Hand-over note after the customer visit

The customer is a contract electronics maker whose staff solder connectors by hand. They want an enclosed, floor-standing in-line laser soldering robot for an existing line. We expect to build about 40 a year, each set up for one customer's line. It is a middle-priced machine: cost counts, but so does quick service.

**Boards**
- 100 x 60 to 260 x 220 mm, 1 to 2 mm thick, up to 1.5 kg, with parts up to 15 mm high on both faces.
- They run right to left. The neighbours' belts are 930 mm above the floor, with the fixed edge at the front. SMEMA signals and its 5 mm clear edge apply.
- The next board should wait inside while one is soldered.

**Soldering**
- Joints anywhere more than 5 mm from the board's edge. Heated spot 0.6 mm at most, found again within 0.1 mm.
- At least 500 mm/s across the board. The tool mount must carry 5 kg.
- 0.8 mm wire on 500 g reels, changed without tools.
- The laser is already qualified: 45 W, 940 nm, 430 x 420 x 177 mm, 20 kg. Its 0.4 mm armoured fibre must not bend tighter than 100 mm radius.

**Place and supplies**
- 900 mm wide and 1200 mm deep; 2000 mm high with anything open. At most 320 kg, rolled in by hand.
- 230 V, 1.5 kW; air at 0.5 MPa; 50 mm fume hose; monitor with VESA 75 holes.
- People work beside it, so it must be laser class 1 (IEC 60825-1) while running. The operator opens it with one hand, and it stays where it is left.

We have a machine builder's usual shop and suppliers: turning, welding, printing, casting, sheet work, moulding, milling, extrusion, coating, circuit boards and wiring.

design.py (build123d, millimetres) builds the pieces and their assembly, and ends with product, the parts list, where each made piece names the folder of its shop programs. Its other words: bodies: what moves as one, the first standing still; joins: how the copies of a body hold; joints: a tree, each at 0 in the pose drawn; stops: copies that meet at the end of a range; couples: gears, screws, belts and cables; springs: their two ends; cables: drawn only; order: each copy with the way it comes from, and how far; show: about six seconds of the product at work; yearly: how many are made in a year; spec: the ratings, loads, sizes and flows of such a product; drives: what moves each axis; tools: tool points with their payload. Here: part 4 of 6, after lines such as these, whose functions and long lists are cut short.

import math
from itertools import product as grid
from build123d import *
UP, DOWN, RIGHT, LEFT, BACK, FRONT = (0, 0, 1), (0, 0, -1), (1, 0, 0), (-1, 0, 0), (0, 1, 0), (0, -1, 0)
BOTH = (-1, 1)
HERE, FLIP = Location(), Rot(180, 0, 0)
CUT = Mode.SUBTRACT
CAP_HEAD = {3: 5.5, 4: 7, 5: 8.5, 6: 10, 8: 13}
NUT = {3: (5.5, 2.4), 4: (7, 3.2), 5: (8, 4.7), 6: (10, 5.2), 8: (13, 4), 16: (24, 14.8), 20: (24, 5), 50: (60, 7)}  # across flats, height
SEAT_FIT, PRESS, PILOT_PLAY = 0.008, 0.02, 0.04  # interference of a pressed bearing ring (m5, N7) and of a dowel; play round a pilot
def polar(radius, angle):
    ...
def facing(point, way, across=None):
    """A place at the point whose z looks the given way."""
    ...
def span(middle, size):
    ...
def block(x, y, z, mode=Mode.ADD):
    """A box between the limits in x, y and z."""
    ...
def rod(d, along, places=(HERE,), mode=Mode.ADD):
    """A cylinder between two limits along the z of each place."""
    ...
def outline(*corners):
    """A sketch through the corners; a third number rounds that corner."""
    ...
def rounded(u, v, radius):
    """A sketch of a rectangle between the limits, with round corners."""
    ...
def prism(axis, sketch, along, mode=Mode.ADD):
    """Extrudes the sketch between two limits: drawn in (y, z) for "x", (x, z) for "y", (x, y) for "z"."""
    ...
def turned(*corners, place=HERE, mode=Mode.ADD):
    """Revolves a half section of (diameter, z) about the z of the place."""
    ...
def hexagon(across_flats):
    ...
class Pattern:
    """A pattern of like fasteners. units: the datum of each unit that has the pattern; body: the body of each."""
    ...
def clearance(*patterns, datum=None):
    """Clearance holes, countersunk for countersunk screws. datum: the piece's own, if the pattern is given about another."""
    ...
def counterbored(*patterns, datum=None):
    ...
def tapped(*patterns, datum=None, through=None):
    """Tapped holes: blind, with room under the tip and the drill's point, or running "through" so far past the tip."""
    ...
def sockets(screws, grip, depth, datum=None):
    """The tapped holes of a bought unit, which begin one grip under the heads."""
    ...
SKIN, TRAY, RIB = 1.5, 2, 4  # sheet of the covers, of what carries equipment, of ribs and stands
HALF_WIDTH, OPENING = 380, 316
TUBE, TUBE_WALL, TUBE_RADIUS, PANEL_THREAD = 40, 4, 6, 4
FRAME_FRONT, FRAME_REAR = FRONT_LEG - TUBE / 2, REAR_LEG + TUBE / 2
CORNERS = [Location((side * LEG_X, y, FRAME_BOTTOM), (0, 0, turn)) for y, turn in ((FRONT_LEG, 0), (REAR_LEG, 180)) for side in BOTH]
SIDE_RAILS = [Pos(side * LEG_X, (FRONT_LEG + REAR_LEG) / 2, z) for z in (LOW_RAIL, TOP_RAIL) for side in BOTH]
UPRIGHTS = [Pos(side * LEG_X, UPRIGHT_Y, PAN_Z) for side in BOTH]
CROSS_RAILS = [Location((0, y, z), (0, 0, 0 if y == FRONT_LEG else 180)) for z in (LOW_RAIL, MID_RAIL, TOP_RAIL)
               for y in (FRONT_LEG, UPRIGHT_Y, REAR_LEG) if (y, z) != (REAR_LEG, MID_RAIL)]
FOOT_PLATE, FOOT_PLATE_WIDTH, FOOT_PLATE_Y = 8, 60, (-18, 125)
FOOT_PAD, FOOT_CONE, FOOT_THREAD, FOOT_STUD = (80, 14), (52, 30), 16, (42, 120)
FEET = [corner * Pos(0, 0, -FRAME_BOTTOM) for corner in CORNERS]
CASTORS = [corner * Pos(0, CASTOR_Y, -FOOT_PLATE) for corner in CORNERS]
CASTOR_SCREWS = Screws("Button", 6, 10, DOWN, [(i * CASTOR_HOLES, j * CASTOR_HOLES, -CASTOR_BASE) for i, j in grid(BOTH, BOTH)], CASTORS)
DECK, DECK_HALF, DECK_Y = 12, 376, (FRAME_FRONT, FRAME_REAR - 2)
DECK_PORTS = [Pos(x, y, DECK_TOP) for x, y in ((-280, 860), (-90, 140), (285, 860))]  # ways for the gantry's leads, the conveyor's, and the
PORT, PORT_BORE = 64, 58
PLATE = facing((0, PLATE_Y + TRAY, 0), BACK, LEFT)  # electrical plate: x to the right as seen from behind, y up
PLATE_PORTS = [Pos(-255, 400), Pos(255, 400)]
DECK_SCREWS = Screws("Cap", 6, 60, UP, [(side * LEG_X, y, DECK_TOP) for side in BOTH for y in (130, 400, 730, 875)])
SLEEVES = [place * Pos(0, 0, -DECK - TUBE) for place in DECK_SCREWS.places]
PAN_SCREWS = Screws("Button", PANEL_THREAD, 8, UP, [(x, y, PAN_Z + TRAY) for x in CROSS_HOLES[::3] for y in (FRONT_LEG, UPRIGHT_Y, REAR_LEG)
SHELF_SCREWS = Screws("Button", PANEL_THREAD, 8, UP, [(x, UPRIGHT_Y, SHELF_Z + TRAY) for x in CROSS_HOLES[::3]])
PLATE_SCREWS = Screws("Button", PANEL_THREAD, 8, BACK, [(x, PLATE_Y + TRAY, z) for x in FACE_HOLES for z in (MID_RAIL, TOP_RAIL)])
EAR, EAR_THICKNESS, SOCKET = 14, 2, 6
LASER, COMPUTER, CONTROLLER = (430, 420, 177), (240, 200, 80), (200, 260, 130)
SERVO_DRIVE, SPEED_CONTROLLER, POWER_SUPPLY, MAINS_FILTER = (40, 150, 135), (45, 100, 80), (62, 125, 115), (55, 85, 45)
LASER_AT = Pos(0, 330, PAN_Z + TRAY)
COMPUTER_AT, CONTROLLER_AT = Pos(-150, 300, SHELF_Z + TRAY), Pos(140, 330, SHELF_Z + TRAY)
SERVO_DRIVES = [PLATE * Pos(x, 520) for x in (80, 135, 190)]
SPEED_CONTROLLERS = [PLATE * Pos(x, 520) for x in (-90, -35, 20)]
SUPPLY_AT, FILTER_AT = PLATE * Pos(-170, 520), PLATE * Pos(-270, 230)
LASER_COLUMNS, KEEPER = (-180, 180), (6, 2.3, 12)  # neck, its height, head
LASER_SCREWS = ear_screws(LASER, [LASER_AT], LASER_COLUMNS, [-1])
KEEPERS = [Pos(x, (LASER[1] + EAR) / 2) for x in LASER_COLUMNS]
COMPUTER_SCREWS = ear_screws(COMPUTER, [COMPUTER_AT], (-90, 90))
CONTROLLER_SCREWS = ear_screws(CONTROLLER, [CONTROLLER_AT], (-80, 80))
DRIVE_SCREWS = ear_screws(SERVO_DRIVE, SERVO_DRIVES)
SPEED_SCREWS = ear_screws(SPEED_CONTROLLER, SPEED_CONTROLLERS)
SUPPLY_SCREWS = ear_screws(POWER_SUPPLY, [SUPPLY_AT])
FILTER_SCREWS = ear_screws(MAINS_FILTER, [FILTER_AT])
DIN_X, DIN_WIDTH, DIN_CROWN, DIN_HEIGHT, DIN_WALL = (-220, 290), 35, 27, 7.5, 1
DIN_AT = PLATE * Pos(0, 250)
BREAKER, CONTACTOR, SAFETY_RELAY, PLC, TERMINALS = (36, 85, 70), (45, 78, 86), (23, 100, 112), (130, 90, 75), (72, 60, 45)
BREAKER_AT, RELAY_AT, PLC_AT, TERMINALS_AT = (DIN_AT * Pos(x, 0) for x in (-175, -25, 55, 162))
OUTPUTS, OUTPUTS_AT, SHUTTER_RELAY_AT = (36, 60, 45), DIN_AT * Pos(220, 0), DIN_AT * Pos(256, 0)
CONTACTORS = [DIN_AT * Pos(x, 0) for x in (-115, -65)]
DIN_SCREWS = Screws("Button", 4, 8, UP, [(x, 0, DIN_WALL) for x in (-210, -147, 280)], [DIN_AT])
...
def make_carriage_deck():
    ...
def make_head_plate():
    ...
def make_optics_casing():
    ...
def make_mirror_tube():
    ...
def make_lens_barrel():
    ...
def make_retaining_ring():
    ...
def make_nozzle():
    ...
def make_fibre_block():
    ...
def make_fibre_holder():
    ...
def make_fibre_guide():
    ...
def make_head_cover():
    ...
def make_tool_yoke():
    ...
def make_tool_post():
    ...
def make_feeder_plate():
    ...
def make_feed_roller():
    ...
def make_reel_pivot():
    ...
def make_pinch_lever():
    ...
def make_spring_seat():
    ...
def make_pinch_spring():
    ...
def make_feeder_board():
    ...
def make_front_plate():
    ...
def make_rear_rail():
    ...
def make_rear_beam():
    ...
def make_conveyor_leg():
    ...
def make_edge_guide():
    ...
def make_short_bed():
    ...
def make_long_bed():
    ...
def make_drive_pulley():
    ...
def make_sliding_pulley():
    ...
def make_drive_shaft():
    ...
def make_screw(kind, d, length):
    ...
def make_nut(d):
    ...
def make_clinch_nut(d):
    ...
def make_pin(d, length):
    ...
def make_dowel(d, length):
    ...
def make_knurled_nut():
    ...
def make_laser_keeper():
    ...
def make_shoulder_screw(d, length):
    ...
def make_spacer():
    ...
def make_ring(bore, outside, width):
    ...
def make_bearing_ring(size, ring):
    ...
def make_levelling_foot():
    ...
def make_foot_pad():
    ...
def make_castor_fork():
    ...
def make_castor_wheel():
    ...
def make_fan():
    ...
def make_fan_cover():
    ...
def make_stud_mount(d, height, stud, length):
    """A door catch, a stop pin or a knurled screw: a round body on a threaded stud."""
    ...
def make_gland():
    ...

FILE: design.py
def make_panel_socket():
    with BuildPart() as socket:
        turned((0, -14), (GLAND, -14), (GLAND, 0), (27, 0), (27, 3), (22, 3), (22, 14), (17, 14), (17, 4), (0, 4))
    return socket.part


def make_grommet(bore, hole, sheet):
    with BuildPart() as grommet:
        turned((bore, -sheet - 1.2), (hole, -sheet - 1.2), (hole + 1.2, -sheet), (hole, -sheet), (hole, 0), (hole + 3, 0), (hole + 2, 1.5), (bore, 1.5))
    return grommet.part


def make_duct_spigot():
    with BuildPart() as spigot:
        turned((DUCT - 6, -30), (DUCT, -30), (DUCT, 0), (DUCT + 16, 0), (DUCT + 16, 4), (DUCT, 4), (DUCT, 30), (DUCT - 6, 30))
    return spigot.part


COUNTER_PINS = [Pos(i * COUNTER_STUDS, 0) for i in BOTH]


def make_counter():
    with BuildPart() as counter:
        prism("z", rounded(span(0, COUNTER[0]), span(0, COUNTER[1]), 2), (0, COUNTER[2]))
        block(span(0, COUNTER[0] - 12), span(0, COUNTER[1] - 12), (COUNTER[2] - 1, COUNTER[2]), CUT)
        block(span(0, COUNTER_BODY[0]), span(0, COUNTER_BODY[1]), (-COUNTER_BODY[2], 0))
        rod(3, (-8, 0), COUNTER_PINS)
    return counter.part


def make_pane(width, height):
    with BuildPart() as pane:
        block(span(0, width), span(0, height), (-0.8, 0))
    return pane.part


STOP_THREAD = 22


def make_stop_button():
    with BuildPart() as button:
        turned((0, -16), (STOP_THREAD, -16), (STOP_THREAD, 1), (29, 1), (29, 9), (20, 9), (20, 14), (STOP_HEAD, 14), (STOP_HEAD, 26, 6), (0, 28))
    return button.part


def make_switch_handle():
    with BuildPart() as handle:
        turned((0, -16), (STOP_THREAD, -16), (STOP_THREAD, 0), (48, 0), (48, 8, 2), (0, 8))
        prism("z", rounded(span(0, 10), span(0, 44), 4), (8, 26))
    return handle.part


def make_control_head(key=0):
    """A push button or a pilot lamp, or a lock whose key stands so far out."""
    with BuildPart() as head:
        turned((0, -16), (STOP_THREAD, -16), (STOP_THREAD, 0), (29, 0), (29, 9, 1), (23, 9), (23, CONTROL_HEAD, 2), (0, CONTROL_HEAD))
        if key:
            prism("y", rounded(span(0, 18), (8, CONTROL_HEAD + key), 4), span(0, 2))
    return head.part


def make_contact_block(sheet=SKIN):
    with BuildPart() as contacts:
        rod(30, (-12, -sheet - 0.1))
        prism("z", rounded(span(0, 30), span(0, 40), 3), (-46, -12))
        rod(STOP_THREAD, (-18, 0), mode=CUT)
    return contacts.part


def make_monitor():
    width, height, depth = MONITOR
    with BuildPart() as monitor:
        prism("z", rounded(span(0, width), span(0, height), 6), (0, depth))
        chamfer(monitor.edges().group_by(Axis.Z)[0], 5)
        fillet(monitor.edges().group_by(Axis.Z)[-1], 2)
        block(span(0, SCREEN[0]), span(0, SCREEN[1]), (depth - 3, depth), CUT)
        for x in (-133, 0, 133):
            block(span(x, 22), (height / 2, height / 2 + 3), (depth - 22, depth - 6))
        rod(6, (depth, depth + 0.6), [Pos(x, 11 - height / 2) for x in range(60, 125, 16)])
        sockets(MONITOR_SCREWS, RIB, 7)
    return monitor.part


def make_mouse():
    length, width, height = MOUSE
    with BuildPart() as mouse:
        for z, shrink in ((0, 0.94), (0.3 * height, 1), (0.75 * height, 0.8), (height, 0.35)):
            with BuildSketch(Plane.XY.offset(z)):
                Ellipse(shrink * length / 2, shrink * width / 2)
        loft()
    return mouse.part


def make_keypad():
    length, width, height = KEYPAD
    with BuildPart() as keypad:
        prism("z", rounded(span(0, length), span(0, width), 5), (0, height - 5))
        with BuildSketch(Plane.XY.offset(height - 5)):
            with GridLocations(19, 19, 5, 3):
                Rectangle(16, 16)
        extrude(amount=5, taper=15)
    return keypad.part


def make_hinge_case():
    with BuildPart() as case:
        rod(HINGE_CASE[0], (0, HINGE_CASE[1]))
        prism("z", rounded((0, HINGE_LUG[1] + 10), span(0, 24), 6), (0, 12))
        rod(HINGE_FLANGE + 0.05, (0, HINGE_SHAFT[1]), mode=CUT)
        sockets(HINGE_SCREWS, RIB, 12)
    return case.part


def make_hinge_shaft():
    with BuildPart() as shaft:
        rod(HINGE_FLANGE, HINGE_SHAFT)
        sockets(ARM_SCREWS, ARM, 10)
    return shaft.part


def make_flat_case(size, screws):
    """A switch, actuator, lock, lamp or plug, held by two screws through it."""
    width, length, height = size
    with BuildPart() as part:
        prism("z", rounded(span(0, width), span(0, length), 3), (0, height))
        counterbored(screws)
    return part.part


def make_ram_body():
    width, length, height = RAM
    with BuildPart() as body:
        prism("z", rounded(span(0, width), span(0, length), 2), (0, height))
        rod(RAM_PISTON + 0.05, (RAM_PISTON_Z[0], RAM_PISTON_Z[1] + SHUTTER_STROKE), mode=CUT)
        rod(6.05, (RAM_PISTON_Z[1], height), mode=CUT)
        rod(8.04, (RAM_PISTON_Z[0] - 2, height), [Pos(0, j * RAM_GUIDES) for j in BOTH], CUT)
        sockets(RAM_SCREWS, DECK, 10)
    return body.part


def make_ram_piston():
    with BuildPart() as piston:
        rod(RAM_PISTON, RAM_PISTON_Z)
        rod(6, (RAM_PISTON_Z[1], RAM_PLATE[0]))
        rod(8, (RAM_PISTON_Z[0], RAM_PLATE[0]), [Pos(0, j * RAM_GUIDES) for j in BOTH])
        block(span(0, RAM[0] - 4), span(0, RAM[1] - 2), RAM_PLATE)
        sockets(SHUTTER_SCREWS, TRAY, RAM_PLATE[1] - RAM_PLATE[0])
    return piston.part


# ---------------------------------------------------------------- bought: controls

def cased(size, screws):
    width, length, height = size
    prism("z", rounded(span(0, width), span(0, length), 2), (0, height))
    block(span(0, width), span(0, length + 2 * EAR), (0, EAR_THICKNESS))
    clearance(screws)


def make_floor_unit(size, screws, keepers=()):
    """A case that stands on a tray, with cooling slots in front and its sockets behind."""
    width, length, height = size
    with BuildPart() as unit:
        cased(size, screws)
        with Locations((0, -length / 2, height / 2)), GridLocations(16, 0, width // 24, 1):
            Box(6, 6, 0.6 * height, mode=CUT)
        block(span(0, 0.64 * width), (length / 2, length / 2 + SOCKET), span(height / 2, 0.5 * height))
        for keeper in keepers:
            block(span(keeper.position.X, KEEPER[0] + 1), (keeper.position.Y - KEEPER[0] / 2 - 0.5, length), (0, EAR_THICKNESS), CUT)
    return unit.part


def make_wall_unit(size, screws):
    """A case on the electrical plate, with a terminal strip on its face."""
    width, length, height = size
    with BuildPart() as unit:
        cased(size, screws)
        block(span(0, 0.6 * width), span(0, 0.8 * length), (height, height + SOCKET))
    return unit.part


def make_regulator():
    width, length, height = REGULATOR
    with BuildPart() as unit:
        cased((width, length, 8), REGULATOR_SCREWS)
        turned((0, -50), (26, -50), (40, -38), (40, 20), (30, 20), (30, 50), (0, 50), place=facing((0, 0, height / 2), BACK))
        block(span(0, width), (-10, 20), (8, height - 8))
        rod(28, (height - 8, height), [Pos(0, 5)])
    return unit.part


def make_din_rail():
    crown, flange = DIN_CROWN / 2, DIN_WIDTH / 2
    half = [(crown, 0), (crown, DIN_HEIGHT - DIN_WALL), (flange, DIN_HEIGHT - DIN_WALL), (flange, DIN_HEIGHT), (crown - DIN_WALL, DIN_HEIGHT),
            (crown - DIN_WALL, DIN_WALL)]
    with BuildPart() as rail:
        prism("x", outline(*half, *((-y, z) for y, z in reversed(half))), DIN_X)
        clearance(DIN_SCREWS)
    return rail.part


def make_din_device(size):
    """A stepped case whose foot clips over the rail."""
    width, length, height = size
    flange, under = DIN_WIDTH / 2, DIN_HEIGHT - DIN_WALL - 0.1
    half = [(flange + 0.1, DIN_HEIGHT), (flange + 0.1, under), (flange - 0.6, under), (flange + 0.1, 3), (flange + 2, 3), (flange + 2, DIN_HEIGHT),
            (length / 2, DIN_HEIGHT), (length / 2, 0.7 * height), (length / 4, 0.7 * height), (length / 4, height)]
    with BuildPart() as device:
        prism("x", outline(*half, *((-y, z) for y, z in reversed(half))), span(0, width))
    return device.part


def make_earth_lug():
    with BuildPart() as lug:
        rod(11, (0, LUG))
        block((0, 16), span(0, 5), (0, LUG))
        block((9, 16), span(0, 5), (0, 5))
        clearance(EARTH_SCREWS)
    return lug.part


# ---------------------------------------------------------------- bought: guides and drives

def rail_section(width, height, play=0):
    """A profile rail with a ball groove on each side."""
    side = width / 2 + play
    half = [(side, 0), (side, 0.5 * height), (side - 0.12 * width, 0.62 * height), (side - 0.12 * width, 0.7 * height), (side, 0.82 * height),
            (side, height + play)]
    return outline(*half, *((-y, z) for y, z in reversed(half)))


def make_rail(size, along, screws):
    with BuildPart() as rail:
        prism("x", rail_section(*size), along)
        counterbored(screws)
    return rail.part


def block_holes(size, pitch):
    return [Pos(i * pitch / 2, j * pitch / 2, size[2]) for i, j in grid(BOTH, BOTH)]


def make_guide_block(size, rail, pitch, d):
    length, width, height = size
    with BuildPart() as carriage:
        block(span(0, 0.7 * length), span(0, width), (0.3 * rail[1], height))
        block(span(0, length), span(0, width - 1), (0.3 * rail[1], height - 1))
        prism("x", rail_section(*rail, 0.03), span(0, length), CUT)
        rod(d, (-BLOCK_THREAD[d], 0), block_holes(size, pitch), CUT)
    return carriage.part


def make_ball_screw(free, fixed, end, flat=0, tail=0):
    """The thread runs from the floating bearing to the fixed pair; a pulley's end has a flat, and so has a tail for a brake."""
    locked, seat = fixed + 2 * BEARING_WIDTH + LOCK_NUT, JOURNAL + SEAT_FIT
    with BuildPart() as screw:
        turned((0, free - BEARING_WIDTH), (JOURNAL - 1, free - BEARING_WIDTH), (seat, free - BEARING_WIDTH + 0.5), (seat, free), (SCREW, free), (SCREW, fixed),
               (JOURNAL, fixed), (JOURNAL, locked), (DRIVE_END, locked), (DRIVE_END, end - 0.5), (DRIVE_END - 1, end), (0, end))
        if flat:
            block((-DRIVE_END, FLAT - DRIVE_END / 2), span(0, DRIVE_END), (end - flat, end), CUT)
        if tail:
            rod(DRIVE_END, (tail, free - BEARING_WIDTH + 1))
            block((-DRIVE_END, FLAT - DRIVE_END / 2), span(0, DRIVE_END), (tail, tail + PULLEY_HUB_LENGTH), CUT)
    return screw.part


def make_ball_nut():
    d, flats, thickness = NUT_FLANGE
    with BuildPart() as nut:
        rod(d, (NUT_FACE, NUT_FACE + thickness), [ALONG_X])
        block((NUT_FACE, 0), span(0, d), span(0, flats), Mode.INTERSECT)
        rod(NUT_BODY, (NUT_FACE, NUT_END), [ALONG_X])
        rod(SCREW + 0.1, (NUT_FACE, NUT_END), [ALONG_X], CUT)
        clearance(NUT_SCREWS)
    return nut.part


def make_lock_nut():
    with BuildPart() as nut:
        rod(12, (0, 4))
        prism("z", hexagon(13), (4, LOCK_NUT))
        rod(JOURNAL, (0, LOCK_NUT), mode=CUT)
    return nut.part


def make_screw_brake():
    (d, length), (width, depth, thickness) = BRAKE, BRAKE_FLANGE
    with BuildPart() as brake:
        rod(d, (0, length))
        prism("z", rounded(span(0, width), span(0, depth), 3), (0, thickness))
        rod(BRAKE_CORE + 0.2, (0, length), mode=CUT)
        clearance(BRAKE_SCREWS)
    return brake.part


def make_brake_hub():
    """Its collar, with the set screw, stands out under the brake."""
    with BuildPart() as hub:
        turned((DRIVE_END, -BRAKE[1]), (BRAKE_CORE, -BRAKE[1]), (BRAKE_CORE, 0), (16, 0), (16, PULLEY_HUB_LENGTH), (DRIVE_END, PULLEY_HUB_LENGTH))
        tapped(BRAKE_HUB_SCREW, through=1)
    return hub.part


def make_coupling(size, shaft):
    d, length = size
    step = SCREW_END - COUPLING_AT + 1
    with BuildPart() as coupling:
        turned((DRIVE_END, 0), (d, 0), (d, 0.38 * length), (d - 3, 0.38 * length), (d - 3, 0.62 * length), (d, 0.62 * length), (d, length), (shaft, length),
               (shaft, step), (DRIVE_END, step))
    return coupling.part


def servo_rotor(size, play=0):
    flange, _, _, shaft, reach, _ = size
    return [(0, -48 - play), (shaft + play, -48 - play), (shaft + play, -40 - play), (flange / 2 + 10 * play, -40 - play), (flange / 2 + 10 * play, -10 + play),
            (shaft + play, -10 + play), (shaft + play, reach - 0.5), (shaft - 1, reach), (0, reach)]


def servo_plugs(size, length):
    """Where the power and the encoder lead leave their plugs."""
    return [Vector(-size[0] / 2 - SOCKET, 0, z) for z in (-24, 14 - length)]


def make_servo_stator(size, length, screws):
    flange, circle, pilot, _, _, thickness = size
    with BuildPart() as stator:
        prism("z", rounded(span(0, flange), span(0, flange), 3), (-thickness, 0))
        with BuildSketch(Plane.XY.offset(-length)):
            Rectangle(flange, flange)
            with Locations(Rot(0, 0, 45)):
                Rectangle(*[circle - CAP_HEAD[screws.d] - 1] * 2, mode=Mode.INTERSECT)
        extrude(amount=length - thickness)
        rod(pilot, (0, 2.5))
        for plug in servo_plugs(size, length):
            block((plug.X, 1 - flange / 2), span(0, 14), span(plug.Z, 16))
        turned(*servo_rotor(size, 0.05), mode=CUT)
        clearance(screws)
    return stator.part


def make_servo_rotor(size, flat=0):
    shaft, reach = size[3:5]
    with BuildPart() as rotor:
        turned(*servo_rotor(size))
        if flat:
            block((shaft / 2 - FLAT, shaft), span(0, shaft), (reach - flat, reach), CUT)
    return rotor.part


BELT_Z = span((PULLEY_HUB_LENGTH + PULLEY_WIDTH) / 2, BELT_WIDTH)


def make_timing_pulley(bore, screws):
    low, high, flange = BELT_Z[0] - 0.3, BELT_Z[1] + 0.3, PULLEY + 3.7
    with BuildPart() as pulley:
        turned((bore, 0), (16, 0), (16, PULLEY_HUB_LENGTH), (flange, PULLEY_HUB_LENGTH), (flange, low), (PULLEY, low), (PULLEY, high), (flange, high),
               (flange, PULLEY_WIDTH), (bore, PULLEY_WIDTH))
        with Locations((0, 0, sum(BELT_Z) / 2)), PolarLocations(PULLEY / 2 - 0.3, PULLEY_TEETH):
            Cylinder(0.85, high - low, mode=CUT)
        tapped(screws, through=1)
    return pulley.part


def wrap(wheels):
    """The sketch that a cord encloses which runs clockwise round the wheels (centre, radius); a negative radius lies outside it."""
    runs = []
    for (a, first), (b, second) in zip(wheels, [*wheels[1:], wheels[0]]):
        leg = Vector(b) - Vector(a)
        heading = math.degrees(math.atan2(leg.Y, leg.X) + math.asin((second - first) / leg.length))
        runs.append((Vector(a) + polar(first, heading + 90), Vector(b) + polar(second, heading + 90), heading))
    with BuildSketch(mode=Mode.PRIVATE) as sketch:
        with BuildLine():
            for (start, end, heading), (following, _, _) in zip(runs, [*runs[1:], runs[0]]):
                Line(start, end)
                TangentArc(end, following, tangent=polar(1, heading))
        make_face()
    return sketch.sketch


def make_timing_belt(centres, roller=None):
    """roller: the centre of one that presses on the back of the first run."""
    with BuildPart() as belt:
        for grow, mode in ((BELT_THICKNESS, Mode.ADD), (0, CUT)):
            rollers = [(roller, grow - BELT_THICKNESS - IDLER / 2)] if roller else []
            prism("z", wrap([((0, 0), PULLEY / 2 + grow), *rollers, ((centres, 0), PULLEY / 2 + grow)]), BELT_Z, mode)
    return belt.part


def make_chain_bracket():
    """The end of a drag chain: a frame that grips the leads, on a floor with two tapped holes."""
    (width, height), (length, floor) = CHAIN, CHAIN_END
    with BuildPart() as bracket:
        block((0, length), span(0, width), (0, height))
        block((0, length), span(0, width - 2 * CHAIN_WALL), (floor, height - CHAIN_WALL), CUT)
        rod(4, (0, floor), CHAIN_HOLES, CUT)
    return bracket.part


# ---------------------------------------------------------------- bought: optics and feeder

def make_lens(size):
    d, rim, rise = size
    with BuildPart() as lens:
        with BuildSketch(Plane.XZ):
            with BuildLine():
                Polyline((0, rim + rise), (0, 0), (d / 2, 0), (d / 2, rim), (d / 2 - 1, rim))
                TangentArc((0, rim + rise), (d / 2 - 1, rim), tangent=(1, 0))
            make_face()
        revolve(axis=Axis.Z)
    return lens.part

def make_collimator():
    """A sealed off-axis mirror; the fibre's ferrule centres in the bore of its SMA receptacle, and stops on its face."""
    (d, length), (spigot, reach), root = COLLIMATOR, COLLIMATOR_SPIGOT, SMA_FACE - SMA_PLUG[0] - 2
    with BuildPart() as collimator:
        turned((0, 2 - reach), (APERTURE + 1, 2 - reach), (APERTURE + 1, -reach), (spigot - 1, -reach), (spigot, 0.5 - reach), (spigot, 0), (d, 0),
               (d, length, 1), (0, length))
        turned((0, 0), (22, 0), (22, 22), (12, 44), (12, root), (SMA[0], root), (SMA[0], SMA_FACE), (0, SMA_FACE), place=FIBRE_AXIS)
        rod(FERRULE[0] + 0.01, (COLLIMATOR_FOCUS - 1, SMA_FACE), [FIBRE_AXIS], CUT)
    return collimator.part


def make_fibre_plug():
    (ferrule, length), (nut, tail) = FERRULE, SMA_PLUG
    with BuildPart() as plug:
        prism("z", hexagon(8), (-nut, 4))
        rod(SMA[0], (-nut, 0), mode=CUT)
        rod(ferrule, (-length, 0))
        turned((0, 4), (6, 4), (6, 9), (FIBRE, 12), (FIBRE, tail), (0, tail))
    return plug.part


def make_fibre_boot():
    (d, seat, reach), pipe = BOOT, FIBRE_TUBE[0]
    with BuildPart() as boot:
        turned((pipe, -seat), (d, -seat), (d, 2), (FIBRE + 2, reach), (FIBRE, reach), (FIBRE, 0), (pipe, 0))
    return boot.part


def make_needle_adjuster():
    """The housing of three dovetail slides, with a knob for each."""
    width, depth, height = ADJUSTER
    with BuildPart() as adjuster:
        block(span(0, width), (0, depth), (0, height))
        for knob in (facing((-width / 2, depth / 2, 7), LEFT), facing((0, depth, 7), BACK), facing((7, depth - 5, 0), DOWN)):
            turned((0, 0), (3, 0), (3, 1), (8, 1), (8, 4), (0, 4), place=knob)
        sockets(ADJUSTER_SCREWS, YOKE, 6)
    return adjuster.part


def make_adjuster_slide():
    with BuildPart() as slide:
        prism("y", rounded(span(0, TOOL_POST[0] + 2), (TOOL_POINTS[0][1] - ADJUSTER_AT.position.Z - 6, 6), 2), (-YOKE, 0))
        clearance(TOOL_SCREWS, datum=HEAD * ADJUSTER_AT)
    return slide.part


def make_protective_glass():
    with BuildPart() as glass:
        rod(GLASS[0], (NOZZLE_TOP - GLASS[1], NOZZLE_TOP))
    return glass.part


def make_mirror():
    with BuildPart() as plate:
        with BuildSketch():
            Ellipse(MIRROR[0] / 2, MIRROR[1] / 2)
        extrude(amount=MIRROR[2])
    return plate.part


def make_camera():
    size, length = CAMERA
    with BuildPart() as camera:
        prism("z", rounded(span(0, size), span(0, size), 2), (0, length))
        rod(C_MOUNT[0], (0, 6), mode=CUT)
        rod(8, (length, length + SOCKET))
    return camera.part


def make_elbow(screw, depth, size, rise):
    """A screw-in elbow: its stem rises along y."""
    with BuildPart() as elbow:
        rod(screw, (-depth, 0))
        rod(size, (0, size))
        rod(size - 3, (0, rise), [facing((0, 0, size / 2), BACK)])
    return elbow.part


def make_camera_socket():
    with BuildPart() as socket:
        turned((0, -9), (8, -9), (8, 0), (12, 0), (12, 3), (9, 4), (0, 4))
    return socket.part


TOOL_BORE = facing((0, 0, TOOL_REACH), RIGHT)  # through a post, toward the work
NEEDLE, AIR_JET, WIRE_GUIDE = (-14, 16, 47), (-14, 16, 24), (-9, 8, 11)  # tail, shoulder, tip


def make_tool_tube(size, tip_d):
    (tail, shoulder, tip), seat = size, -TOOL_POST[0] / 2
    collar = [(TOOL_TUBE, seat - 2), (TOOL_TUBE + 2, seat - 2), (TOOL_TUBE + 2, seat), (TOOL_TUBE, seat)]
    with BuildPart() as pipe:
        turned((1, tail), (TOOL_TUBE, tail), *collar, (TOOL_TUBE, shoulder), (tip_d, shoulder + 2), (tip_d, tip), (1, tip), place=TOOL_BORE)
    return pipe.part


def make_wire_sensor():
    width, length, height = WIRE_SENSOR
    with BuildPart() as sensor:
        prism("z", rounded(span(0, width), (7 - length, 7), 2), (0, height))
        rod(1.5, span(0, width), [TOOL_BORE], CUT)
        sockets(WIRE_SENSOR_SCREWS, FEEDER_PLATE, 6)
    return sensor.part


def motor_shaft(d, along, flat, side):
    """A shaft on an inner collar, with a flat toward +y or -y."""
    rod(d, along)
    rod(d + 4, (along[0], along[0] + 4))
    block(span(0, d), (side * (d / 2 - FLAT), side * d), flat, CUT)


def shaft_room(d, along):
    rod(d + 0.05, along, mode=CUT)
    rod(d + 4.2, (along[0] - 0.05, along[0] + 4.05), mode=CUT)


FEED_SHAFT = (-FEEDER_PLATE - 14, 14)


def make_feed_motor():
    d, length = FEED_MOTOR
    with BuildPart() as motor:
        turned((0, 3 - FEEDER_PLATE), (FEED_MOTOR_PILOT, 3 - FEEDER_PLATE), (FEED_MOTOR_PILOT, -FEEDER_PLATE), (d, -FEEDER_PLATE), (d, -FEEDER_PLATE - 22),
               (d - 1, -FEEDER_PLATE - 22), (d - 1, -FEEDER_PLATE - length), (0, -FEEDER_PLATE - length))
        shaft_room(ROLLER_SHAFT, FEED_SHAFT)
        sockets(FEED_MOTOR_SCREWS, 4.5, 5, FEED_AXIS)
    return motor.part


def make_feed_motor_shaft():
    with BuildPart() as shaft:
        motor_shaft(ROLLER_SHAFT, FEED_SHAFT, (2, FEED_SHAFT[1]), 1)
    return shaft.part


def make_reel():
    flange, wound, width = REEL
    with BuildPart() as reel:
        turned((REEL_PIN + 0.4, 0.5), (flange, 0.5), (flange, 2.5), (wound, 2.5), (wound, width - 1.5), (flange, width - 1.5), (flange, width + 0.5),
               (REEL_PIN + 0.4, width + 0.5))
    return reel.part


# ---------------------------------------------------------------- bought: conveyor

GEARMOTOR_END = FRONT_FACE - GEARMOTOR_LENGTH
GEARMOTOR_AXLE = (FRONT_FACE - 20, FRONT_FACE + GEARMOTOR_SHAFT[1])
TACHO, TACHO_DEPTH, LEAD_BOX = 36, 4, (-38, FRONT_FACE - GEARHEAD - 16)


def make_gearmotor():
    neck = FRONT_FACE - GEARHEAD
    with BuildPart() as motor:
        prism("z", rounded(span(0, GEARMOTOR), span(0, GEARMOTOR), 4), (neck, FRONT_FACE))
        turned((0, neck), (GEARMOTOR - 2, neck), (GEARMOTOR - 2, GEARMOTOR_END + 14, 4), (GEARMOTOR - 10, GEARMOTOR_END + 14),
               (GEARMOTOR - 10, GEARMOTOR_END, 3), (TACHO, GEARMOTOR_END), (TACHO, GEARMOTOR_END + TACHO_DEPTH - 1), (0, GEARMOTOR_END + TACHO_DEPTH - 1))
        rod(GEARMOTOR_PILOT, (FRONT_FACE, FRONT_FACE + 3))
        block(span(0, 26), (LEAD_BOX[0], 4 - GEARMOTOR / 2), span(LEAD_BOX[1], 24))
        shaft_room(GEARMOTOR_SHAFT[0], GEARMOTOR_AXLE)
        clearance(GEARMOTOR_SCREWS)
    return motor.part


def make_gearmotor_shaft():
    with BuildPart() as shaft:
        motor_shaft(GEARMOTOR_SHAFT[0], GEARMOTOR_AXLE, (2, GEARMOTOR_AXLE[1]), -1)
    return shaft.part


def make_tacho_cover():
    with BuildPart() as cover:
        turned((0, GEARMOTOR_END - 1), (TACHO, GEARMOTOR_END - 1, 0.8), (TACHO, GEARMOTOR_END + TACHO_DEPTH - 1), (0, GEARMOTOR_END + TACHO_DEPTH - 1))
    return cover.part


IDLER_STUD, IDLER_END = 16, EDGE_PLAY + BELT[0] + 1.1


def make_idler_stud():
    head = EDGE_PLAY + CLEAR_EDGE
    with BuildPart() as stud:
        turned((0, -IDLER_STUD), (5, -IDLER_STUD), (5, 0), (9, 0), (9, 0.6), (6, 0.6), (6, IDLER_END + 0.1), (9, IDLER_END + 0.1), (9, head), (0, head))
        prism("z", hexagon(3), (head - 2.8, head), CUT)
    return stud.part


def make_idler_wheel():
    with BuildPart() as wheel:
        turned((6.05, 0.7), (IDLER, 0.7), (IDLER, IDLER_END - 0.8), (IDLER + 1.6, IDLER_END - 0.8), (IDLER + 1.6, IDLER_END), (6.05, IDLER_END))
    return wheel.part


TENSIONER_TREAD = span(2 + sum(BELT_Z) / 2, BELT_WIDTH + 2)


def make_tension_stud():
    near, far = TENSIONER_TREAD
    with BuildPart() as stud:
        turned((0, -IDLER_STUD), (5, -IDLER_STUD), (5, 0), (11, 0), (11, near - 0.1), (6, near - 0.1), (6, far + 0.1), (9, far + 0.1), (9, far + 2), (0, far + 2))
        prism("z", hexagon(3), (far - 1, far + 2), CUT)
    return stud.part


def make_flat_belt(zone):
    left, right, drive, snub = ZONES[zone]
    below = sorted([((drive, DRIVE_Z), DRIVE_PULLEY / 2), ((snub, SNUB_Z), -IDLER / 2 - BELT[1])], reverse=True)
    wheels = [((left, IDLER_Z), IDLER / 2), ((right, IDLER_Z), IDLER / 2), *below]
    with BuildPart() as belt:
        for grow, mode in ((BELT[1], Mode.ADD), (0, CUT)):
            prism("y", wrap([(centre, radius + grow) for centre, radius in wheels]), (0, BELT[0]), mode)
    return belt.part


def make_lead_screw():
    """A bearing is pressed against each shoulder; flats take the handwheel's and the pulley's set screw."""
    (front, rear), seat, shoulder = LEAD_SCREW_Y, JOURNAL + SEAT_FIT, LEAD_SHOULDER
    with BuildPart() as screw:
        turned((0, front), (JOURNAL - 1, front), (JOURNAL, front + 0.5), (JOURNAL, FRONT_FACE), (seat, FRONT_FACE + 1), (seat, -EDGE_PLAY),
               (LEAD_SCREW, -EDGE_PLAY), (LEAD_SCREW, shoulder), (seat, shoulder), (seat, REAR_BEAM_Y[1] - 1), (JOURNAL, REAR_BEAM_Y[1]), (JOURNAL, rear - 0.5),
               (JOURNAL - 1, rear), (0, rear))
        block(span(0, JOURNAL), (FLAT - JOURNAL / 2, -JOURNAL), (front, front + 12), CUT)
        block((JOURNAL / 2 - FLAT, JOURNAL), span(0, JOURNAL), (rear - PULLEY_WIDTH, rear), CUT)
    return screw.part


def make_lead_nut():
    d, flange, thickness = LEAD_NUT
    with BuildPart() as nut:
        rod(d, (REAR_FACE - SIDE, REAR_FACE))
        rod(flange, (REAR_FACE, REAR_FACE + thickness))
        rod(LEAD_SCREW + 0.1, (0, REAR_BEAM_Y[0]), mode=CUT)
        clearance(LEAD_NUT_SCREWS)
    return nut.part


def make_guide_shaft():
    with BuildPart() as shaft:
        rod(GUIDE_SHAFT, (-EDGE_PLAY, REAR_BEAM_Y[0]))
        for screws in (SHAFT_FRONT_SCREWS, SHAFT_REAR_SCREWS):
            sockets(screws, SIDE, 14)
    return shaft.part


def make_linear_bushing():
    with BuildPart() as bushing:
        rod(BUSHING[0], (BUSHING_END - BUSHING[1], BUSHING_END))
        prism("z", rounded(span(0, BUSHING_FLANGE[0]), span(0, BUSHING_FLANGE[0]), 4), (REAR_FACE, BUSHING_END))
        rod(GUIDE_SHAFT + 0.03, (0, BUSHING_END), mode=CUT)
        clearance(BUSHING_SCREWS)
    return bushing.part


def make_handwheel():
    with BuildPart() as wheel:
        turned((0, -14), (HANDWHEEL - 16, -14), (HANDWHEEL - 12, -18), (HANDWHEEL, -18, 3), (HANDWHEEL, -3, 3), (18, -3, 2), (18, 14), (JOURNAL, 14),
               (JOURNAL, 0), (0, 0))
        with PolarLocations(HANDWHEEL / 2 + 3, 12):
            Cylinder(5, 40, mode=CUT)
        tapped(HANDWHEEL_SCREW, through=1)
    return wheel.part


def make_clamp_lever():
    with BuildPart() as lever:
        turned((0, 0), (4, 0), (5, 0.5), (5, 15), (14, 15), (14, 34, 3), (0, 34))
        prism("y", outline((0, 19), (32, 26, 2), (32, 35, 2), (0, 33)), span(0, 10))
    return lever.part


PISTON, PISTON_Y, PISTON_AXIS = 10, (CYLINDER_Z + 13, CYLINDER_Z + 21), facing((0, 0, CYLINDER[1] / 2), BACK)


def make_cylinder_body():
    width, depth, height = CYLINDER
    with BuildPart() as body:
        block(span(0, width), (CYLINDER_Z, CYLINDER_Z + height), (0, depth))
        rod(PISTON + 0.05, (PISTON_Y[0], PISTON_Y[1] + STROKE), [PISTON_AXIS], CUT)
        block(span(0, 6.05), (PISTON_Y[1], 0), span(depth / 2, 6.05), CUT)
        clearance(CYLINDER_SCREWS)
    return body.part


def make_cylinder_piston():
    width, depth, _ = CYLINDER
    with BuildPart() as piston:
        rod(PISTON, PISTON_Y, [PISTON_AXIS])
        block(span(0, 6), (PISTON_Y[1], LIFT_Z), span(depth / 2, 6))
        block(span(0, width), (LIFT_Z - CYLINDER_PLATE, LIFT_Z), (6, depth))
        sockets(LIFT_SCREWS, BLADE, CYLINDER_PLATE)
    return piston.part


def make_sensor():
    width, height, depth = SENSOR
    with BuildPart() as sensor:
        prism("z", rounded(span(0, width), span(0, height), 2), (0, depth))
        rod(6, (height / 2, height / 2 + 1), [facing((0, 0, depth - 3.5), BACK)])
        clearance(SENSOR_SCREWS)
    return sensor.part


def make_valve_bank():
    width, length, height = VALVE_BANK
    with BuildPart() as bank:
        cased((width, length, height - 14), VALVE_SCREWS)
        block(span(0, width), span(0, length - 6), (0, height))
        with Locations((0, 0, height)), GridLocations(width / 5, 0, 4, 1):
            Box(1, length, 8, mode=CUT)
    return bank.part


def make_hand_valve():
    with BuildPart() as valve:
        cased(HAND_VALVE, HAND_VALVE_SCREWS)
    return valve.part


def make_valve_knob():
    face = HAND_VALVE[2]
    with BuildPart() as knob:
        turned((0, face), (12, face), (12, face + 4), (22, face + 4), (22, face + 14, 3), (0, face + 14))
    return knob.part


def make_work_board():
    with BuildPart() as board:
        block(span(0, WORK[0]), (0, WORK[1]), (0, WORK[2]))
        for y in (50, 150):  # two connectors, whose pins are to be soldered
            block(span(0, 50), span(y, 8), (-8, 0))
            rod(1, (WORK[2], WORK[2] + 1.5), [Pos(x, y) for x in range(-20, 21, 10)])
    return board.part


# ---------------------------------------------------------------- assembly

def copies(piece, places=(HERE,)):
    return [place * piece for place in places]


def moved(places, *offset):
    return [place * Pos(*offset) for place in places]


def pattern_named(name):
    return next(pattern for pattern in Pattern.patterns if pattern.name == name)


def screws(name):
    pattern = pattern_named(name)
    return copies(make_screw(pattern.kind, pattern.d, pattern.length), Pattern.places_of(name))


def dowels(name):
    pattern = pattern_named(name)
    return copies(make_dowel(pattern.d, pattern.length), moved(Pattern.places_of(name), 0, 0, -pattern.length / 2))


SCREW_AXES = [*BALL_SCREWS, Z_SCREW_AT * ALONG_X]
THRUST_BEARINGS = [end * Pos(0, 0, k * BEARING_WIDTH) for end in FIXED_ENDS for k in (0, 1)]
PLAIN_BEARINGS = [*FREE_BEARINGS, *moved(on_line(DRIVES), 0, 0, REAR_BEAM_Y[0]), *moved(on_line(LEAD_SCREWS), 0, 0, LEAD_SHOULDER),
                  *moved(on_line(LEAD_SCREWS), 0, 0, -EDGE_PLAY - BEARING_WIDTH)]
PULLEY_BEARINGS = moved(on_line(DRIVES), 0, 0, REAR_FACE - SIDE)
PINCH_AXIS = FEEDER * facing((0, 2 - TOOL_REACH, PINCH_Z), FRONT)
SNUBS = on_line([*IDLERS[2::3], TENSIONER])

LEDGES = [Location((side * (HALF_WIDTH - SKIN), sum(SLOT_Y) / 2, 0), (0, 0, 90 - 90 * side)) for side in BOTH]
Z_BLOCKS = moved(Z_RAILS, Z_NUT, 0)
LOCK_AT = LINE * LEVER_AT * Rot(0, 0, -LEVER_LEAN)
FIBRE_PLUG_AT, GAS_PLUG_AT = HEAD * COLLIMATOR_AT * FIBRE_AXIS * Pos(0, 0, SMA_FACE), HEAD * facing(GAS_AT.position, BACK, DOWN)
FIBRE_GUIDE_AT = HEAD * Pos(FIBRE_X, 0, MIRROR_Z)
WIDTH_BELT = (LEAD_SCREWS[1].position - LEAD_SCREWS[0].position).length, tuple((WIDTH_PULLEYS[0].inverse() * TENSIONER).position)[:2]
GLAND_NUTS = moved([*GLANDS, *LINE_SOCKETS, NETWORK_SOCKET_AT, FIBRE_GLAND_AT * Pos(0, 0, TRAY - RIB)], 0, 0, -TRAY - NUT[GLAND][1])


def facing_pair(inner, thickness):
    """A flat piece on each side, so far from the middle."""
    return [Pos(-inner - thickness, 0, 0), Pos(inner, 0, 0)]


if __name__ == "__main__":
    assembly = Compound(children=[
        *copies(make_leg(), CORNERS),  # Leg
        *copies(make_side_rail(), SIDE_RAILS),  # Side rail
        *copies(make_bolt_sleeve(), SLEEVES),  # Bolt sleeve
        *copies(make_cross_rail(), CROSS_RAILS),  # Cross rail
        *copies(make_upright(), UPRIGHTS),  # Upright
        *copies(make_foot_plate(), CORNERS),  # Foot plate
        *copies(make_levelling_foot(), FEET),  # Levelling foot
        *copies(make_foot_pad(), FEET),  # Foot pad
        *copies(make_nut(FOOT_THREAD), moved(CORNERS, 0, 0, -FOOT_PLATE - NUT[FOOT_THREAD][1])),  # Foot nut
        *copies(make_castor_fork(), CASTORS),  # Castor fork
        *copies(make_castor_wheel(), CASTORS),  # Castor wheel
        HERE * make_deck(),  # Deck-1
        *copies(make_grommet(PORT_BORE, PORT, DECK), DECK_PORTS),  # Deck grommet
        *copies(make_nut(6), moved(SLEEVES, 0, 0, -NUT[6][1])),  # Deck nut
        HERE * make_floor_pan(),  # Floor pan-1
        HERE * make_shelf(),  # Shelf-1
        PLATE * make_electrical_plate(),  # Electrical plate-1
        *copies(make_grommet(PORT_BORE, PORT, TRAY), [PLATE * port for port in PLATE_PORTS]),  # Plate grommet
        LASER_AT * make_floor_unit(LASER, LASER_SCREWS, KEEPERS),  # Laser unit-1
        *copies(make_laser_keeper(), [LASER_AT * keeper for keeper in KEEPERS]),  # Laser keeper
        COMPUTER_AT * make_floor_unit(COMPUTER, COMPUTER_SCREWS),  # Computer-1
        CONTROLLER_AT * make_floor_unit(CONTROLLER, CONTROLLER_SCREWS),  # Motion controller-1
        *copies(make_wall_unit(SERVO_DRIVE, DRIVE_SCREWS), SERVO_DRIVES),  # Servo drive
        *copies(make_wall_unit(SPEED_CONTROLLER, SPEED_SCREWS), SPEED_CONTROLLERS),  # Speed controller
        SUPPLY_AT * make_wall_unit(POWER_SUPPLY, SUPPLY_SCREWS),  # Power supply-1
        FILTER_AT * make_wall_unit(MAINS_FILTER, FILTER_SCREWS),  # Mains filter-1
        REGULATOR_AT * make_regulator(),  # Filter regulator-1
        DUMP_VALVE_AT * make_wall_unit(DUMP_VALVE, DUMP_VALVE_SCREWS),  # Dump valve-1
        DIN_AT * make_din_rail(),  # DIN rail-1
        BREAKER_AT * make_din_device(BREAKER),  # Circuit breaker-1
        *copies(make_din_device(CONTACTOR), CONTACTORS),  # Contactor
        *copies(make_din_device(SAFETY_RELAY), [RELAY_AT, SHUTTER_RELAY_AT]),  # Safety relay
        PLC_AT * make_din_device(PLC),  # PLC-1
        TERMINALS_AT * make_din_device(TERMINALS),  # Terminal block-1
        OUTPUTS_AT * make_din_device(OUTPUTS),  # Output terminals-1
        *copies(make_ring(*TOOTHED_WASHER), EARTHED.values()),  # Toothed washer
        *copies(make_earth_lug(), moved(EARTHED.values(), 0, 0, TOOTHED_WASHER[2])),  # Earth lug
        *copies(make_pin(5, 12), [place * Pos(0, 0, -TRAY if cover == "Inlet panel-1" else -SKIN) for cover, place in EARTHED_COVERS.items()]),  # Earth stud
        *copies(make_nut(5), moved(EARTHED_COVERS.values(), 0, 0, TOOTHED_WASHER[2] + LUG)),  # Earth nut
        HERE * make_right_side_panel(),  # Right side panel-1
        HERE * make_left_side_panel(),  # Left side panel-1
        *copies(make_fan(), FANS),  # Fan
        *copies(make_fan_cover(), FANS),  # Fan cover
        HERE * make_fascia(),  # Fascia-1
        *copies(make_pin(4, 10), DOOR_PINS),  # Door pin
        *copies(make_stud_mount(20, FRAME_FRONT - SKIN, PANEL_THREAD, 8), DOOR_CATCHES),  # Door catch
        HERE * make_front_door(),  # Front door-1
        HERE * make_plinth(),  # Plinth-1
        HERE * make_apron(),  # Apron-1
        STOP_AT * make_ring(STOP_HOLE, STOP_DISC, 1),  # Stop disc-1
        STOP_AT * make_stop_button(),  # Stop button-1
        STOP_AT * make_contact_block(),  # Stop contact block-1
        Pos(0, 0, APRON_TOP) * make_hood_seal(),  # Hood seal-1
        HERE * make_rear_door(),  # Rear door-1
        HERE * make_inlet_panel(),  # Inlet panel-1
        MAIN_SWITCH_AT * make_switch_handle(),  # Main switch handle-1
        MAIN_SWITCH_AT * make_contact_block(TRAY),  # Main switch-1
        *copies(make_gland(), [*GLANDS, FIBRE_GLAND_AT]),  # Cable gland
        *copies(make_panel_socket(), LINE_SOCKETS),  # Line socket
        NETWORK_SOCKET_AT * make_panel_socket(),  # Network socket-1
        *copies(make_nut(GLAND), GLAND_NUTS),  # Gland nut
        HERE * make_rear_panel(),  # Rear panel-1
        HATCH_AT * make_reel_hatch(),  # Reel hatch-1
        *copies(make_pin(5, 12), [HATCH_AT * stud for stud in HATCH_STUDS]),  # Hatch stud
        *copies(make_knurled_nut(), moved([HATCH_AT * stud for stud in HATCH_STUDS], 0, 0, SKIN + TRAY)),  # Hatch nut
        DUCT_AT * make_duct_spigot(),  # Duct spigot-1
        DUCT_AT * Pos(0, 0, -SKIN - NUT[DUCT][1]) * make_nut(DUCT),  # Duct nut-1
        HERE * make_left_cheek(),  # Left cheek-1
        HERE * make_right_cheek(),  # Right cheek-1
        *copies(make_cheek_band(), [Pos(-HALF_WIDTH, 0, 0), Pos(OPENING, 0, 0)]),  # Cheek band
        *copies(make_cheek_rib(), RIBS),  # Cheek rib
        *copies(make_slot_ledge(), LEDGES),  # Slot ledge
        *copies(make_side_seal(), facing_pair(OPENING - ARM, ARM)),  # Side seal
        *copies(make_pocket_seal(), facing_pair(OPENING - POCKET_SEAL, POCKET_SEAL)),  # Pocket seal
        PANEL_KEYS[0] * make_control_head(),  # Reset button-1
        PANEL_KEYS[1] * make_control_head(key=KEY_BOW),  # Key switch-1
        PANEL_KEYS[2] * make_control_head(),  # Emission lamp-1
        *copies(make_contact_block(), PANEL_KEYS[:2]),  # Panel contact block
        PANEL_KEYS[2] * make_contact_block(),  # Lamp block-1
        *copies(make_ram_body(), RAMS),  # Shutter cylinder
        *copies(make_ram_piston(), RAMS),  # Shutter piston
        HERE * make_left_shutter(),  # Left shutter-1
        HERE * make_right_shutter(),  # Right shutter-1
        *copies(make_flat_case(SHUTTER_SWITCH, SHUTTER_SWITCH_SCREWS), SHUTTER_SWITCHES),  # Shutter switch
        *copies(make_clinch_nut(5), [*CLINCH_NUTS, PLATE * EARTH_AT * Pos(0, 0, -TRAY) * FLIP, *moved(DOOR_BOLTS.places, 0, 0, -CLINCH_HEIGHT)]),  # Clinch nut
        *copies(make_clinch_nut(4), [place for places in TRAY_NUTS.values() for place in places]),  # Tray nut
        *copies(make_panel_bracket(), BRACKETS),  # Panel bracket
        HERE * make_roof(),  # Roof-1
        *copies(make_roof_skirt(), facing_pair(ROOF_HALF - SKIN, SKIN)),  # Roof skirt
        HERE * make_niche(),  # Niche-1
        NICHE_PORT * Pos(0, 0, TRAY) * make_grommet(7, NICHE_HOLE, TRAY),  # Niche grommet-1
        *copies(make_niche_side(), [Pos(NICHE_X[0] - SKIN, 0, 0), Pos(NICHE_X[1], 0, 0)]),  # Niche side
        Pos(0, 0, ROOF_UNDER) * make_top_seal(),  # Top seal-1
        COUNTER_AT * make_counter(),  # Hour counter-1
        COUNTER_AT * Pos(0, 0, COUNTER[2] - 0.2) * make_pane(COUNTER[0] - 12, COUNTER[1] - 12),  # Counter display-1
        *copies(make_nut(3), [COUNTER_AT * pin * Pos(0, 0, -SKIN - NUT[3][1]) for pin in COUNTER_PINS]),  # Counter nut
        *copies(make_pin(5, 12), STAND_STUDS),  # Stand stud
        HERE * make_monitor_stand(),  # Monitor stand-1
        *copies(make_nut(5), moved(STAND_STUDS, 0, 0, TRAY + RIB)),  # Stand nut
        MONITOR_AT * make_monitor(),  # Monitor-1
        MONITOR_AT * Pos(0, 0, MONITOR[2] - 2.2) * make_pane(*SCREEN),  # Screen-1
        MOUSE_AT * make_mouse(),  # Mouse-1
        KEYPAD_AT * make_keypad(),  # Keypad-1
        *copies(make_hinge_case(), HINGES),  # Hinge case
        *copies(make_hinge_shaft(), [HOOD * hinge for hinge in HINGES]),  # Hinge shaft
        *copies(make_stud_mount(*BUFFER, *BUFFER_STUD), BUFFERS),  # Hood buffer
        *copies(make_nut(BUFFER_STUD[0]), moved(BUFFERS, 0, 0, -RIB - NUT[BUFFER_STUD[0]][1])),  # Buffer nut
        *copies(make_flat_case(INTERLOCK, INTERLOCK_SCREWS), [INTERLOCK_AT, HATCH_SWITCH_AT]),  # Interlock switch
        GUARD_LOCK_AT * make_flat_case(GUARD_LOCK, GUARD_LOCK_SCREWS),  # Guard lock-1
        HOOD * ARMATURE_AT * make_flat_case(ARMATURE, ARMATURE_SCREWS),  # Lock armature-1
        LAMP_AT * make_flat_case(INTERLOCK, INTERLOCK_SCREWS),  # Work lamp-1
        *copies(make_flat_case(MAGNET, MAGNET_SCREWS), [HOOD * MAGNET_AT, HATCH_MAGNET_AT]),  # Interlock actuator
        HOOD * make_hood_skin(),  # Hood skin-1
        *copies(make_hood_arm(), ARMS),  # Hood arm
        HOOD * GRIP_AT * make_hood_grip(),  # Hood grip-1
        *copies(make_grip_end(), [HOOD * GRIP_AT * end for end in facing_pair(GRIP[0] / 2 - HOOD_SKIN, HOOD_SKIN)]),  # Grip end
        HOOD * make_hood_window(),  # Hood window-1
        HOOD * make_window_frame(),  # Window frame-1
        *copies(make_pin(4, 12), [HOOD * stud for stud in WINDOW_STUDS]),  # Window stud
        *copies(make_nut(4), moved([HOOD * stud for stud in WINDOW_STUDS], 0, 0, 2 * HOOD_SKIN + WINDOW_PANE)),  # Window nut

        *copies(make_front_post(), POSTS[::2]),  # Front post
        *copies(make_rear_post(), POSTS[1::2]),  # Rear post
        *copies(make_post_brace(), BRACES),  # Post brace
        *copies(make_grommet(BRACE_PORT - 6, BRACE_PORT, BRACE), [brace * port for brace, port in zip(BRACES, BRACE_PORTS)]),  # Brace grommet
        ROOF_PLUG_AT * make_flat_case(ROOF_PLUG, ROOF_PLUG_SCREWS),  # Roof plug-1
        HERE * make_fibre_bracket(),  # Fibre bracket-1
        Y_AXES[0] * make_y_drive_beam(),  # Y drive beam-1
        Y_AXES[1] * make_y_idle_beam(),  # Y idle beam-1
        *copies(make_rail((RAIL, RAIL), span(0, RAIL_LENGTH), RAIL_SCREWS), AXES),  # Guide rail
        *copies(make_guide_block(BLOCK, (RAIL, RAIL), BLOCK_HOLES, 4), BLOCKS),  # Guide block
        *copies(make_slider(), SLIDERS),  # Slider
        *copies(make_nut_bracket(), NUTS),  # Nut bracket
        *copies(make_bearing_block(), BEARING_BLOCKS),  # Bearing block
        *copies(make_bearing_retainer(), RETAINERS),  # Bearing retainer
        *copies(make_ring(BUMPER[1], BUMPER[0], BUMPER[2]), BUMPERS),  # Bumper
        *copies(make_flat_case(LIMIT, LIMIT_SCREWS), LIMITS),  # Limit sensor
        *copies(make_flat_case(Z_LIMIT, LIMIT_SCREWS), Z_LIMITS),  # Z limit sensor
        *copies(make_ball_screw(FREE_END - FLOAT, FIXED_END, SCREW_END), BALL_SCREWS),  # Ball screw
        *copies(make_ball_nut(), NUTS[:2]),  # Ball nut
        SCREW_AXES[2] * make_ball_screw(Z_FREE_END, Z_FIXED_END, Z_PULLEY + PULLEY_WIDTH, flat=PULLEY_WIDTH, tail=BRAKE_END),  # Z ball screw-1
        NUTS[2] * make_ball_nut(),  # Z ball nut-1
        *copies(make_bearing_ring("608", "inner"), THRUST_BEARINGS),  # Thrust bearing inner ring
        *copies(make_bearing_ring("608", "outer"), THRUST_BEARINGS),  # Thrust bearing outer ring
        *copies(make_bearing_ring("608", "inner"), PLAIN_BEARINGS),  # Bearing inner ring
        *copies(make_bearing_ring("608", "outer"), PLAIN_BEARINGS),  # Bearing outer ring
        *copies(make_lock_nut(), moved(FIXED_ENDS, 0, 0, 2 * BEARING_WIDTH)),  # Bearing lock nut
        BALL_SCREWS[0] * Pos(0, 0, COUPLING_AT) * make_coupling(Y_COUPLING, SERVO_200[3]),  # Y coupling-1
        BALL_SCREWS[1] * Pos(0, 0, COUPLING_AT) * make_coupling(X_COUPLING, SERVO_100[3]),  # X coupling-1
        Y_AXES[0] * make_y_motor_plate(),  # Y motor plate-1
        Y_MOTOR * make_servo_stator(SERVO_200, SERVO_LENGTH, Y_MOTOR_SCREWS),  # Y servo stator-1
        Y_MOTOR * make_servo_rotor(SERVO_200),  # Y servo rotor-1
        Y_AXES[0] * make_y_chain_tray(),  # Y chain tray-1
        *copies(make_chain_bracket(), CHAIN_BRACKETS),  # Drag chain bracket
        SLIDERS[0] * make_y_chain_arm(),  # Y chain arm-1
        *copies(make_hanger(), SLIDERS[:2]),  # Hanger
        X_AXIS * make_x_beam(),  # X beam-1
        X_AXIS * make_x_motor_plate(),  # X motor plate-1
        X_MOTOR * make_servo_stator(SERVO_100, SERVO_LENGTH, SMALL_MOTOR_SCREWS),  # X servo stator-1
        X_MOTOR * make_servo_rotor(SERVO_100),  # X servo rotor-1
        X_AXIS * make_x_cover(),  # X cover-1
        X_AXIS * make_x_chain_tray(),  # X chain tray-1

        Z_UNIT * make_z_back_plate(),  # Z back plate-1
        *copies(make_z_side_plate(), Z_SIDES),  # Z side plate
        Z_UNIT * make_z_top_plate(),  # Z top plate-1
        Z_MOTOR * make_z_motor_plate(),  # Z motor plate-1
        Z_UNIT * make_z_bottom_plate(),  # Z bottom plate-1
        BRAKE_AT * make_screw_brake(),  # Screw brake-1
        BRAKE_HUB_AT * make_brake_hub(),  # Brake hub-1
        *copies(make_rail(Z_RAIL, Z_RAIL_Z, Z_RAIL_SCREWS), Z_RAILS),  # Z guide rail
        *copies(make_guide_block(Z_BLOCK, Z_RAIL, Z_BLOCK_HOLES, 3), Z_BLOCKS),  # Z guide block
        Z_MOTOR * make_servo_stator(SERVO_100, SERVO_LENGTH + BRAKE_LENGTH, SMALL_MOTOR_SCREWS),  # Z servo stator-1
        Z_MOTOR * make_servo_rotor(SERVO_100, flat=PULLEY_WIDTH),  # Z servo rotor-1
        Z_PULLEYS[0] * make_timing_pulley(DRIVE_END, Z_HUB_SCREWS[0]),  # Z screw pulley-1
        *copies(make_timing_pulley(JOURNAL, Z_HUB_SCREWS[1]), [Z_PULLEYS[1], *on_line(WIDTH_PULLEYS)]),  # Timing pulley
        Z_PULLEYS[0] * Rot(0, 0, 90) * make_timing_belt(Z_MOTOR_Y - Z_SCREW_Y),  # Z belt-1
        Z_UNIT * make_z_slide(),  # Z slide-1
        Z_UNIT * make_z_cover(),  # Z cover-1
        Z_UNIT * make_carriage_deck(),  # Carriage deck-1

        HEAD * make_head_plate(),  # Head plate-1
        *dowels("Head dowel"),  # Head dowel
        HEAD * make_optics_casing(),  # Optics casing-1
        HEAD * make_mirror_tube(),  # Mirror tube-1
        HEAD * MIRROR_AT * make_mirror(),  # Dichroic mirror-1
        HEAD * Pos(0, 0, RELAY_Z + RELAY[1]) * FLIP * make_lens(RELAY),  # Relay lens-1
        HEAD * Pos(0, 0, CAMERA_Z) * make_camera(),  # Camera-1
        HEAD * make_lens_barrel(),  # Lens barrel-1
        HEAD * Pos(0, 0, LENS_Z) * make_lens(LENS),  # Lens-1
        HEAD * make_retaining_ring(),  # Retaining ring-1
        HEAD * make_nozzle(),  # Nozzle-1
        HEAD * make_protective_glass(),  # Protective glass-1
        GAS_PLUG_AT * make_elbow(5, 4, 8, 10),  # Gas fitting-1
        HEAD * FIBRE_AT * make_fibre_block(),  # Fibre block-1
        HEAD * COLLIMATOR_AT * make_collimator(),  # Collimator-1
        FIBRE_PLUG_AT * make_fibre_plug(),  # Fibre plug-1
        HEAD * make_fibre_holder(),  # Fibre holder-1
        FIBRE_GUIDE_AT * make_fibre_guide(),  # Fibre guide-1
        FIBRE_GUIDE_AT * Pos(0, FIBRE_TUBE_Y[1], FIBRE_TUBE_RISE) * make_fibre_boot(),  # Fibre boot-1
        HEAD * make_head_cover(),  # Head cover-1
        *copies(make_grommet(4, HEAD_PORT, SKIN), [HEAD * port for port in HEAD_PORTS]),  # Grommet

        HEAD * SOCKET_AT * make_camera_socket(),  # Service socket-1
        HEAD * SOCKET_AT * Pos(0, 0, -SKIN - NUT[8][1]) * make_nut(8),  # Socket nut-1
        HEAD * make_tool_yoke(),  # Tool yoke-1
        HEAD * ADJUSTER_AT * make_needle_adjuster(),  # Needle adjuster-1
        HEAD * ADJUSTER_AT * make_adjuster_slide(),  # Adjuster slide-1
        *copies(make_tool_post(), POSTS_OF_TOOLS),  # Tool post
        POSTS_OF_TOOLS[0] * make_tool_tube(NEEDLE, 1.5),  # Solder needle-1
        POSTS_OF_TOOLS[1] * make_tool_tube(AIR_JET, 2),  # Air jet-1
        *copies(make_tool_tube(WIRE_GUIDE, 2), POSTS_OF_TOOLS[2:]),  # Wire guide

        FEEDER * make_feeder_plate(),  # Feeder plate-1
        FEED_AXIS * make_feed_motor(),  # Feed motor-1
        FEED_AXIS * make_feed_motor_shaft(),  # Feed motor shaft-1
        FEED_AXIS * make_feed_roller(),  # Feed roller-1
        FEEDER * make_pinch_lever(),  # Pinch lever-1
        FEEDER * LEVER_AXIS * make_shoulder_screw(LEVER_PIN, 20.2),  # Lever pivot-1
        PINCH_AXIS * make_bearing_ring("623", "inner"),  # Pinch bearing inner ring-1
        PINCH_AXIS * make_bearing_ring("623", "outer"),  # Pinch bearing outer ring-1
        FEEDER * make_spring_seat(),  # Spring seat-1
        FEEDER * SPRING_AT * make_pinch_spring(),  # Pinch spring-1
        FEEDER * REEL_AT * make_reel(),  # Solder reel-1
        FEEDER * REEL_AT * make_reel_pivot(),  # Reel pivot-1
        FEEDER * REEL_AT * Pos(0, 0, REEL[2] + 1) * make_stud_mount(*REEL_KNOB[:2], 5, REEL_KNOB[2]),  # Reel knob-1
        FEEDER * WIRE_SENSOR_AT * make_wire_sensor(),  # Wire sensor-1
        *copies(make_spacer(), [*SPACERS, *BRAKE_SPACERS]),  # Board spacer
        PCB_AT * make_feeder_board(),  # Feeder board-1

        *copies(make_conveyor_leg(), on_line(STANDS)),  # Conveyor leg
        LINE * make_front_plate(),  # Front plate-1
        LINE * make_rear_rail(),  # Rear rail-1
        LINE * make_rear_beam(),  # Rear beam-1
        *copies(make_edge_guide(), on_line(GUIDES)),  # Edge guide
        *copies(make_short_bed(), on_line(BEDS[k] for k in (0, 2, 3, 5))),  # Short bed
        *copies(make_long_bed(), on_line(BEDS[1::3])),  # Long bed
        *copies(make_idler_stud(), on_line(IDLERS)),  # Idler stud
        *copies(make_idler_wheel(), on_line(IDLERS)),  # Idler wheel
        *copies(make_nut(5), moved(SNUBS, 0, 0, -SIDE - NUT[5][1])),  # Tensioner nut
        *copies(make_flat_belt(0), [LINE, LINE * Pos(0, WIDTH - BELT[0], 0)]),  # Exit belt
        *copies(make_flat_belt(1), [LINE, LINE * Pos(0, WIDTH - BELT[0], 0)]),  # Work belt
        *copies(make_flat_belt(2), [LINE, LINE * Pos(0, WIDTH - BELT[0], 0)]),  # Entry belt
        *copies(make_gearmotor(), on_line(DRIVES)),  # Gearmotor
        *copies(make_gearmotor_shaft(), on_line(DRIVES)),  # Gearmotor shaft
        *copies(make_tacho_cover(), on_line(DRIVES)),  # Tachometer cover
        *copies(make_drive_pulley(), on_line(DRIVES)),  # Drive pulley
        *copies(make_drive_shaft(), on_line(DRIVES)),  # Drive shaft
        *copies(make_sliding_pulley(), on_line(DRIVES)),  # Sliding pulley
        *copies(make_bearing_ring("6803", "inner"), PULLEY_BEARINGS),  # Pulley bearing inner ring
        *copies(make_bearing_ring("6803", "outer"), PULLEY_BEARINGS),  # Pulley bearing outer ring
        *copies(make_guide_shaft(), on_line(GUIDE_SHAFTS)),  # Guide shaft
        *copies(make_linear_bushing(), on_line(GUIDE_SHAFTS)),  # Linear bushing
        *copies(make_ring(GUIDE_SHAFT, *COLLAR), on_line(COLLARS)),  # Stop collar
        *copies(make_lead_screw(), on_line(LEAD_SCREWS)),  # Lead screw
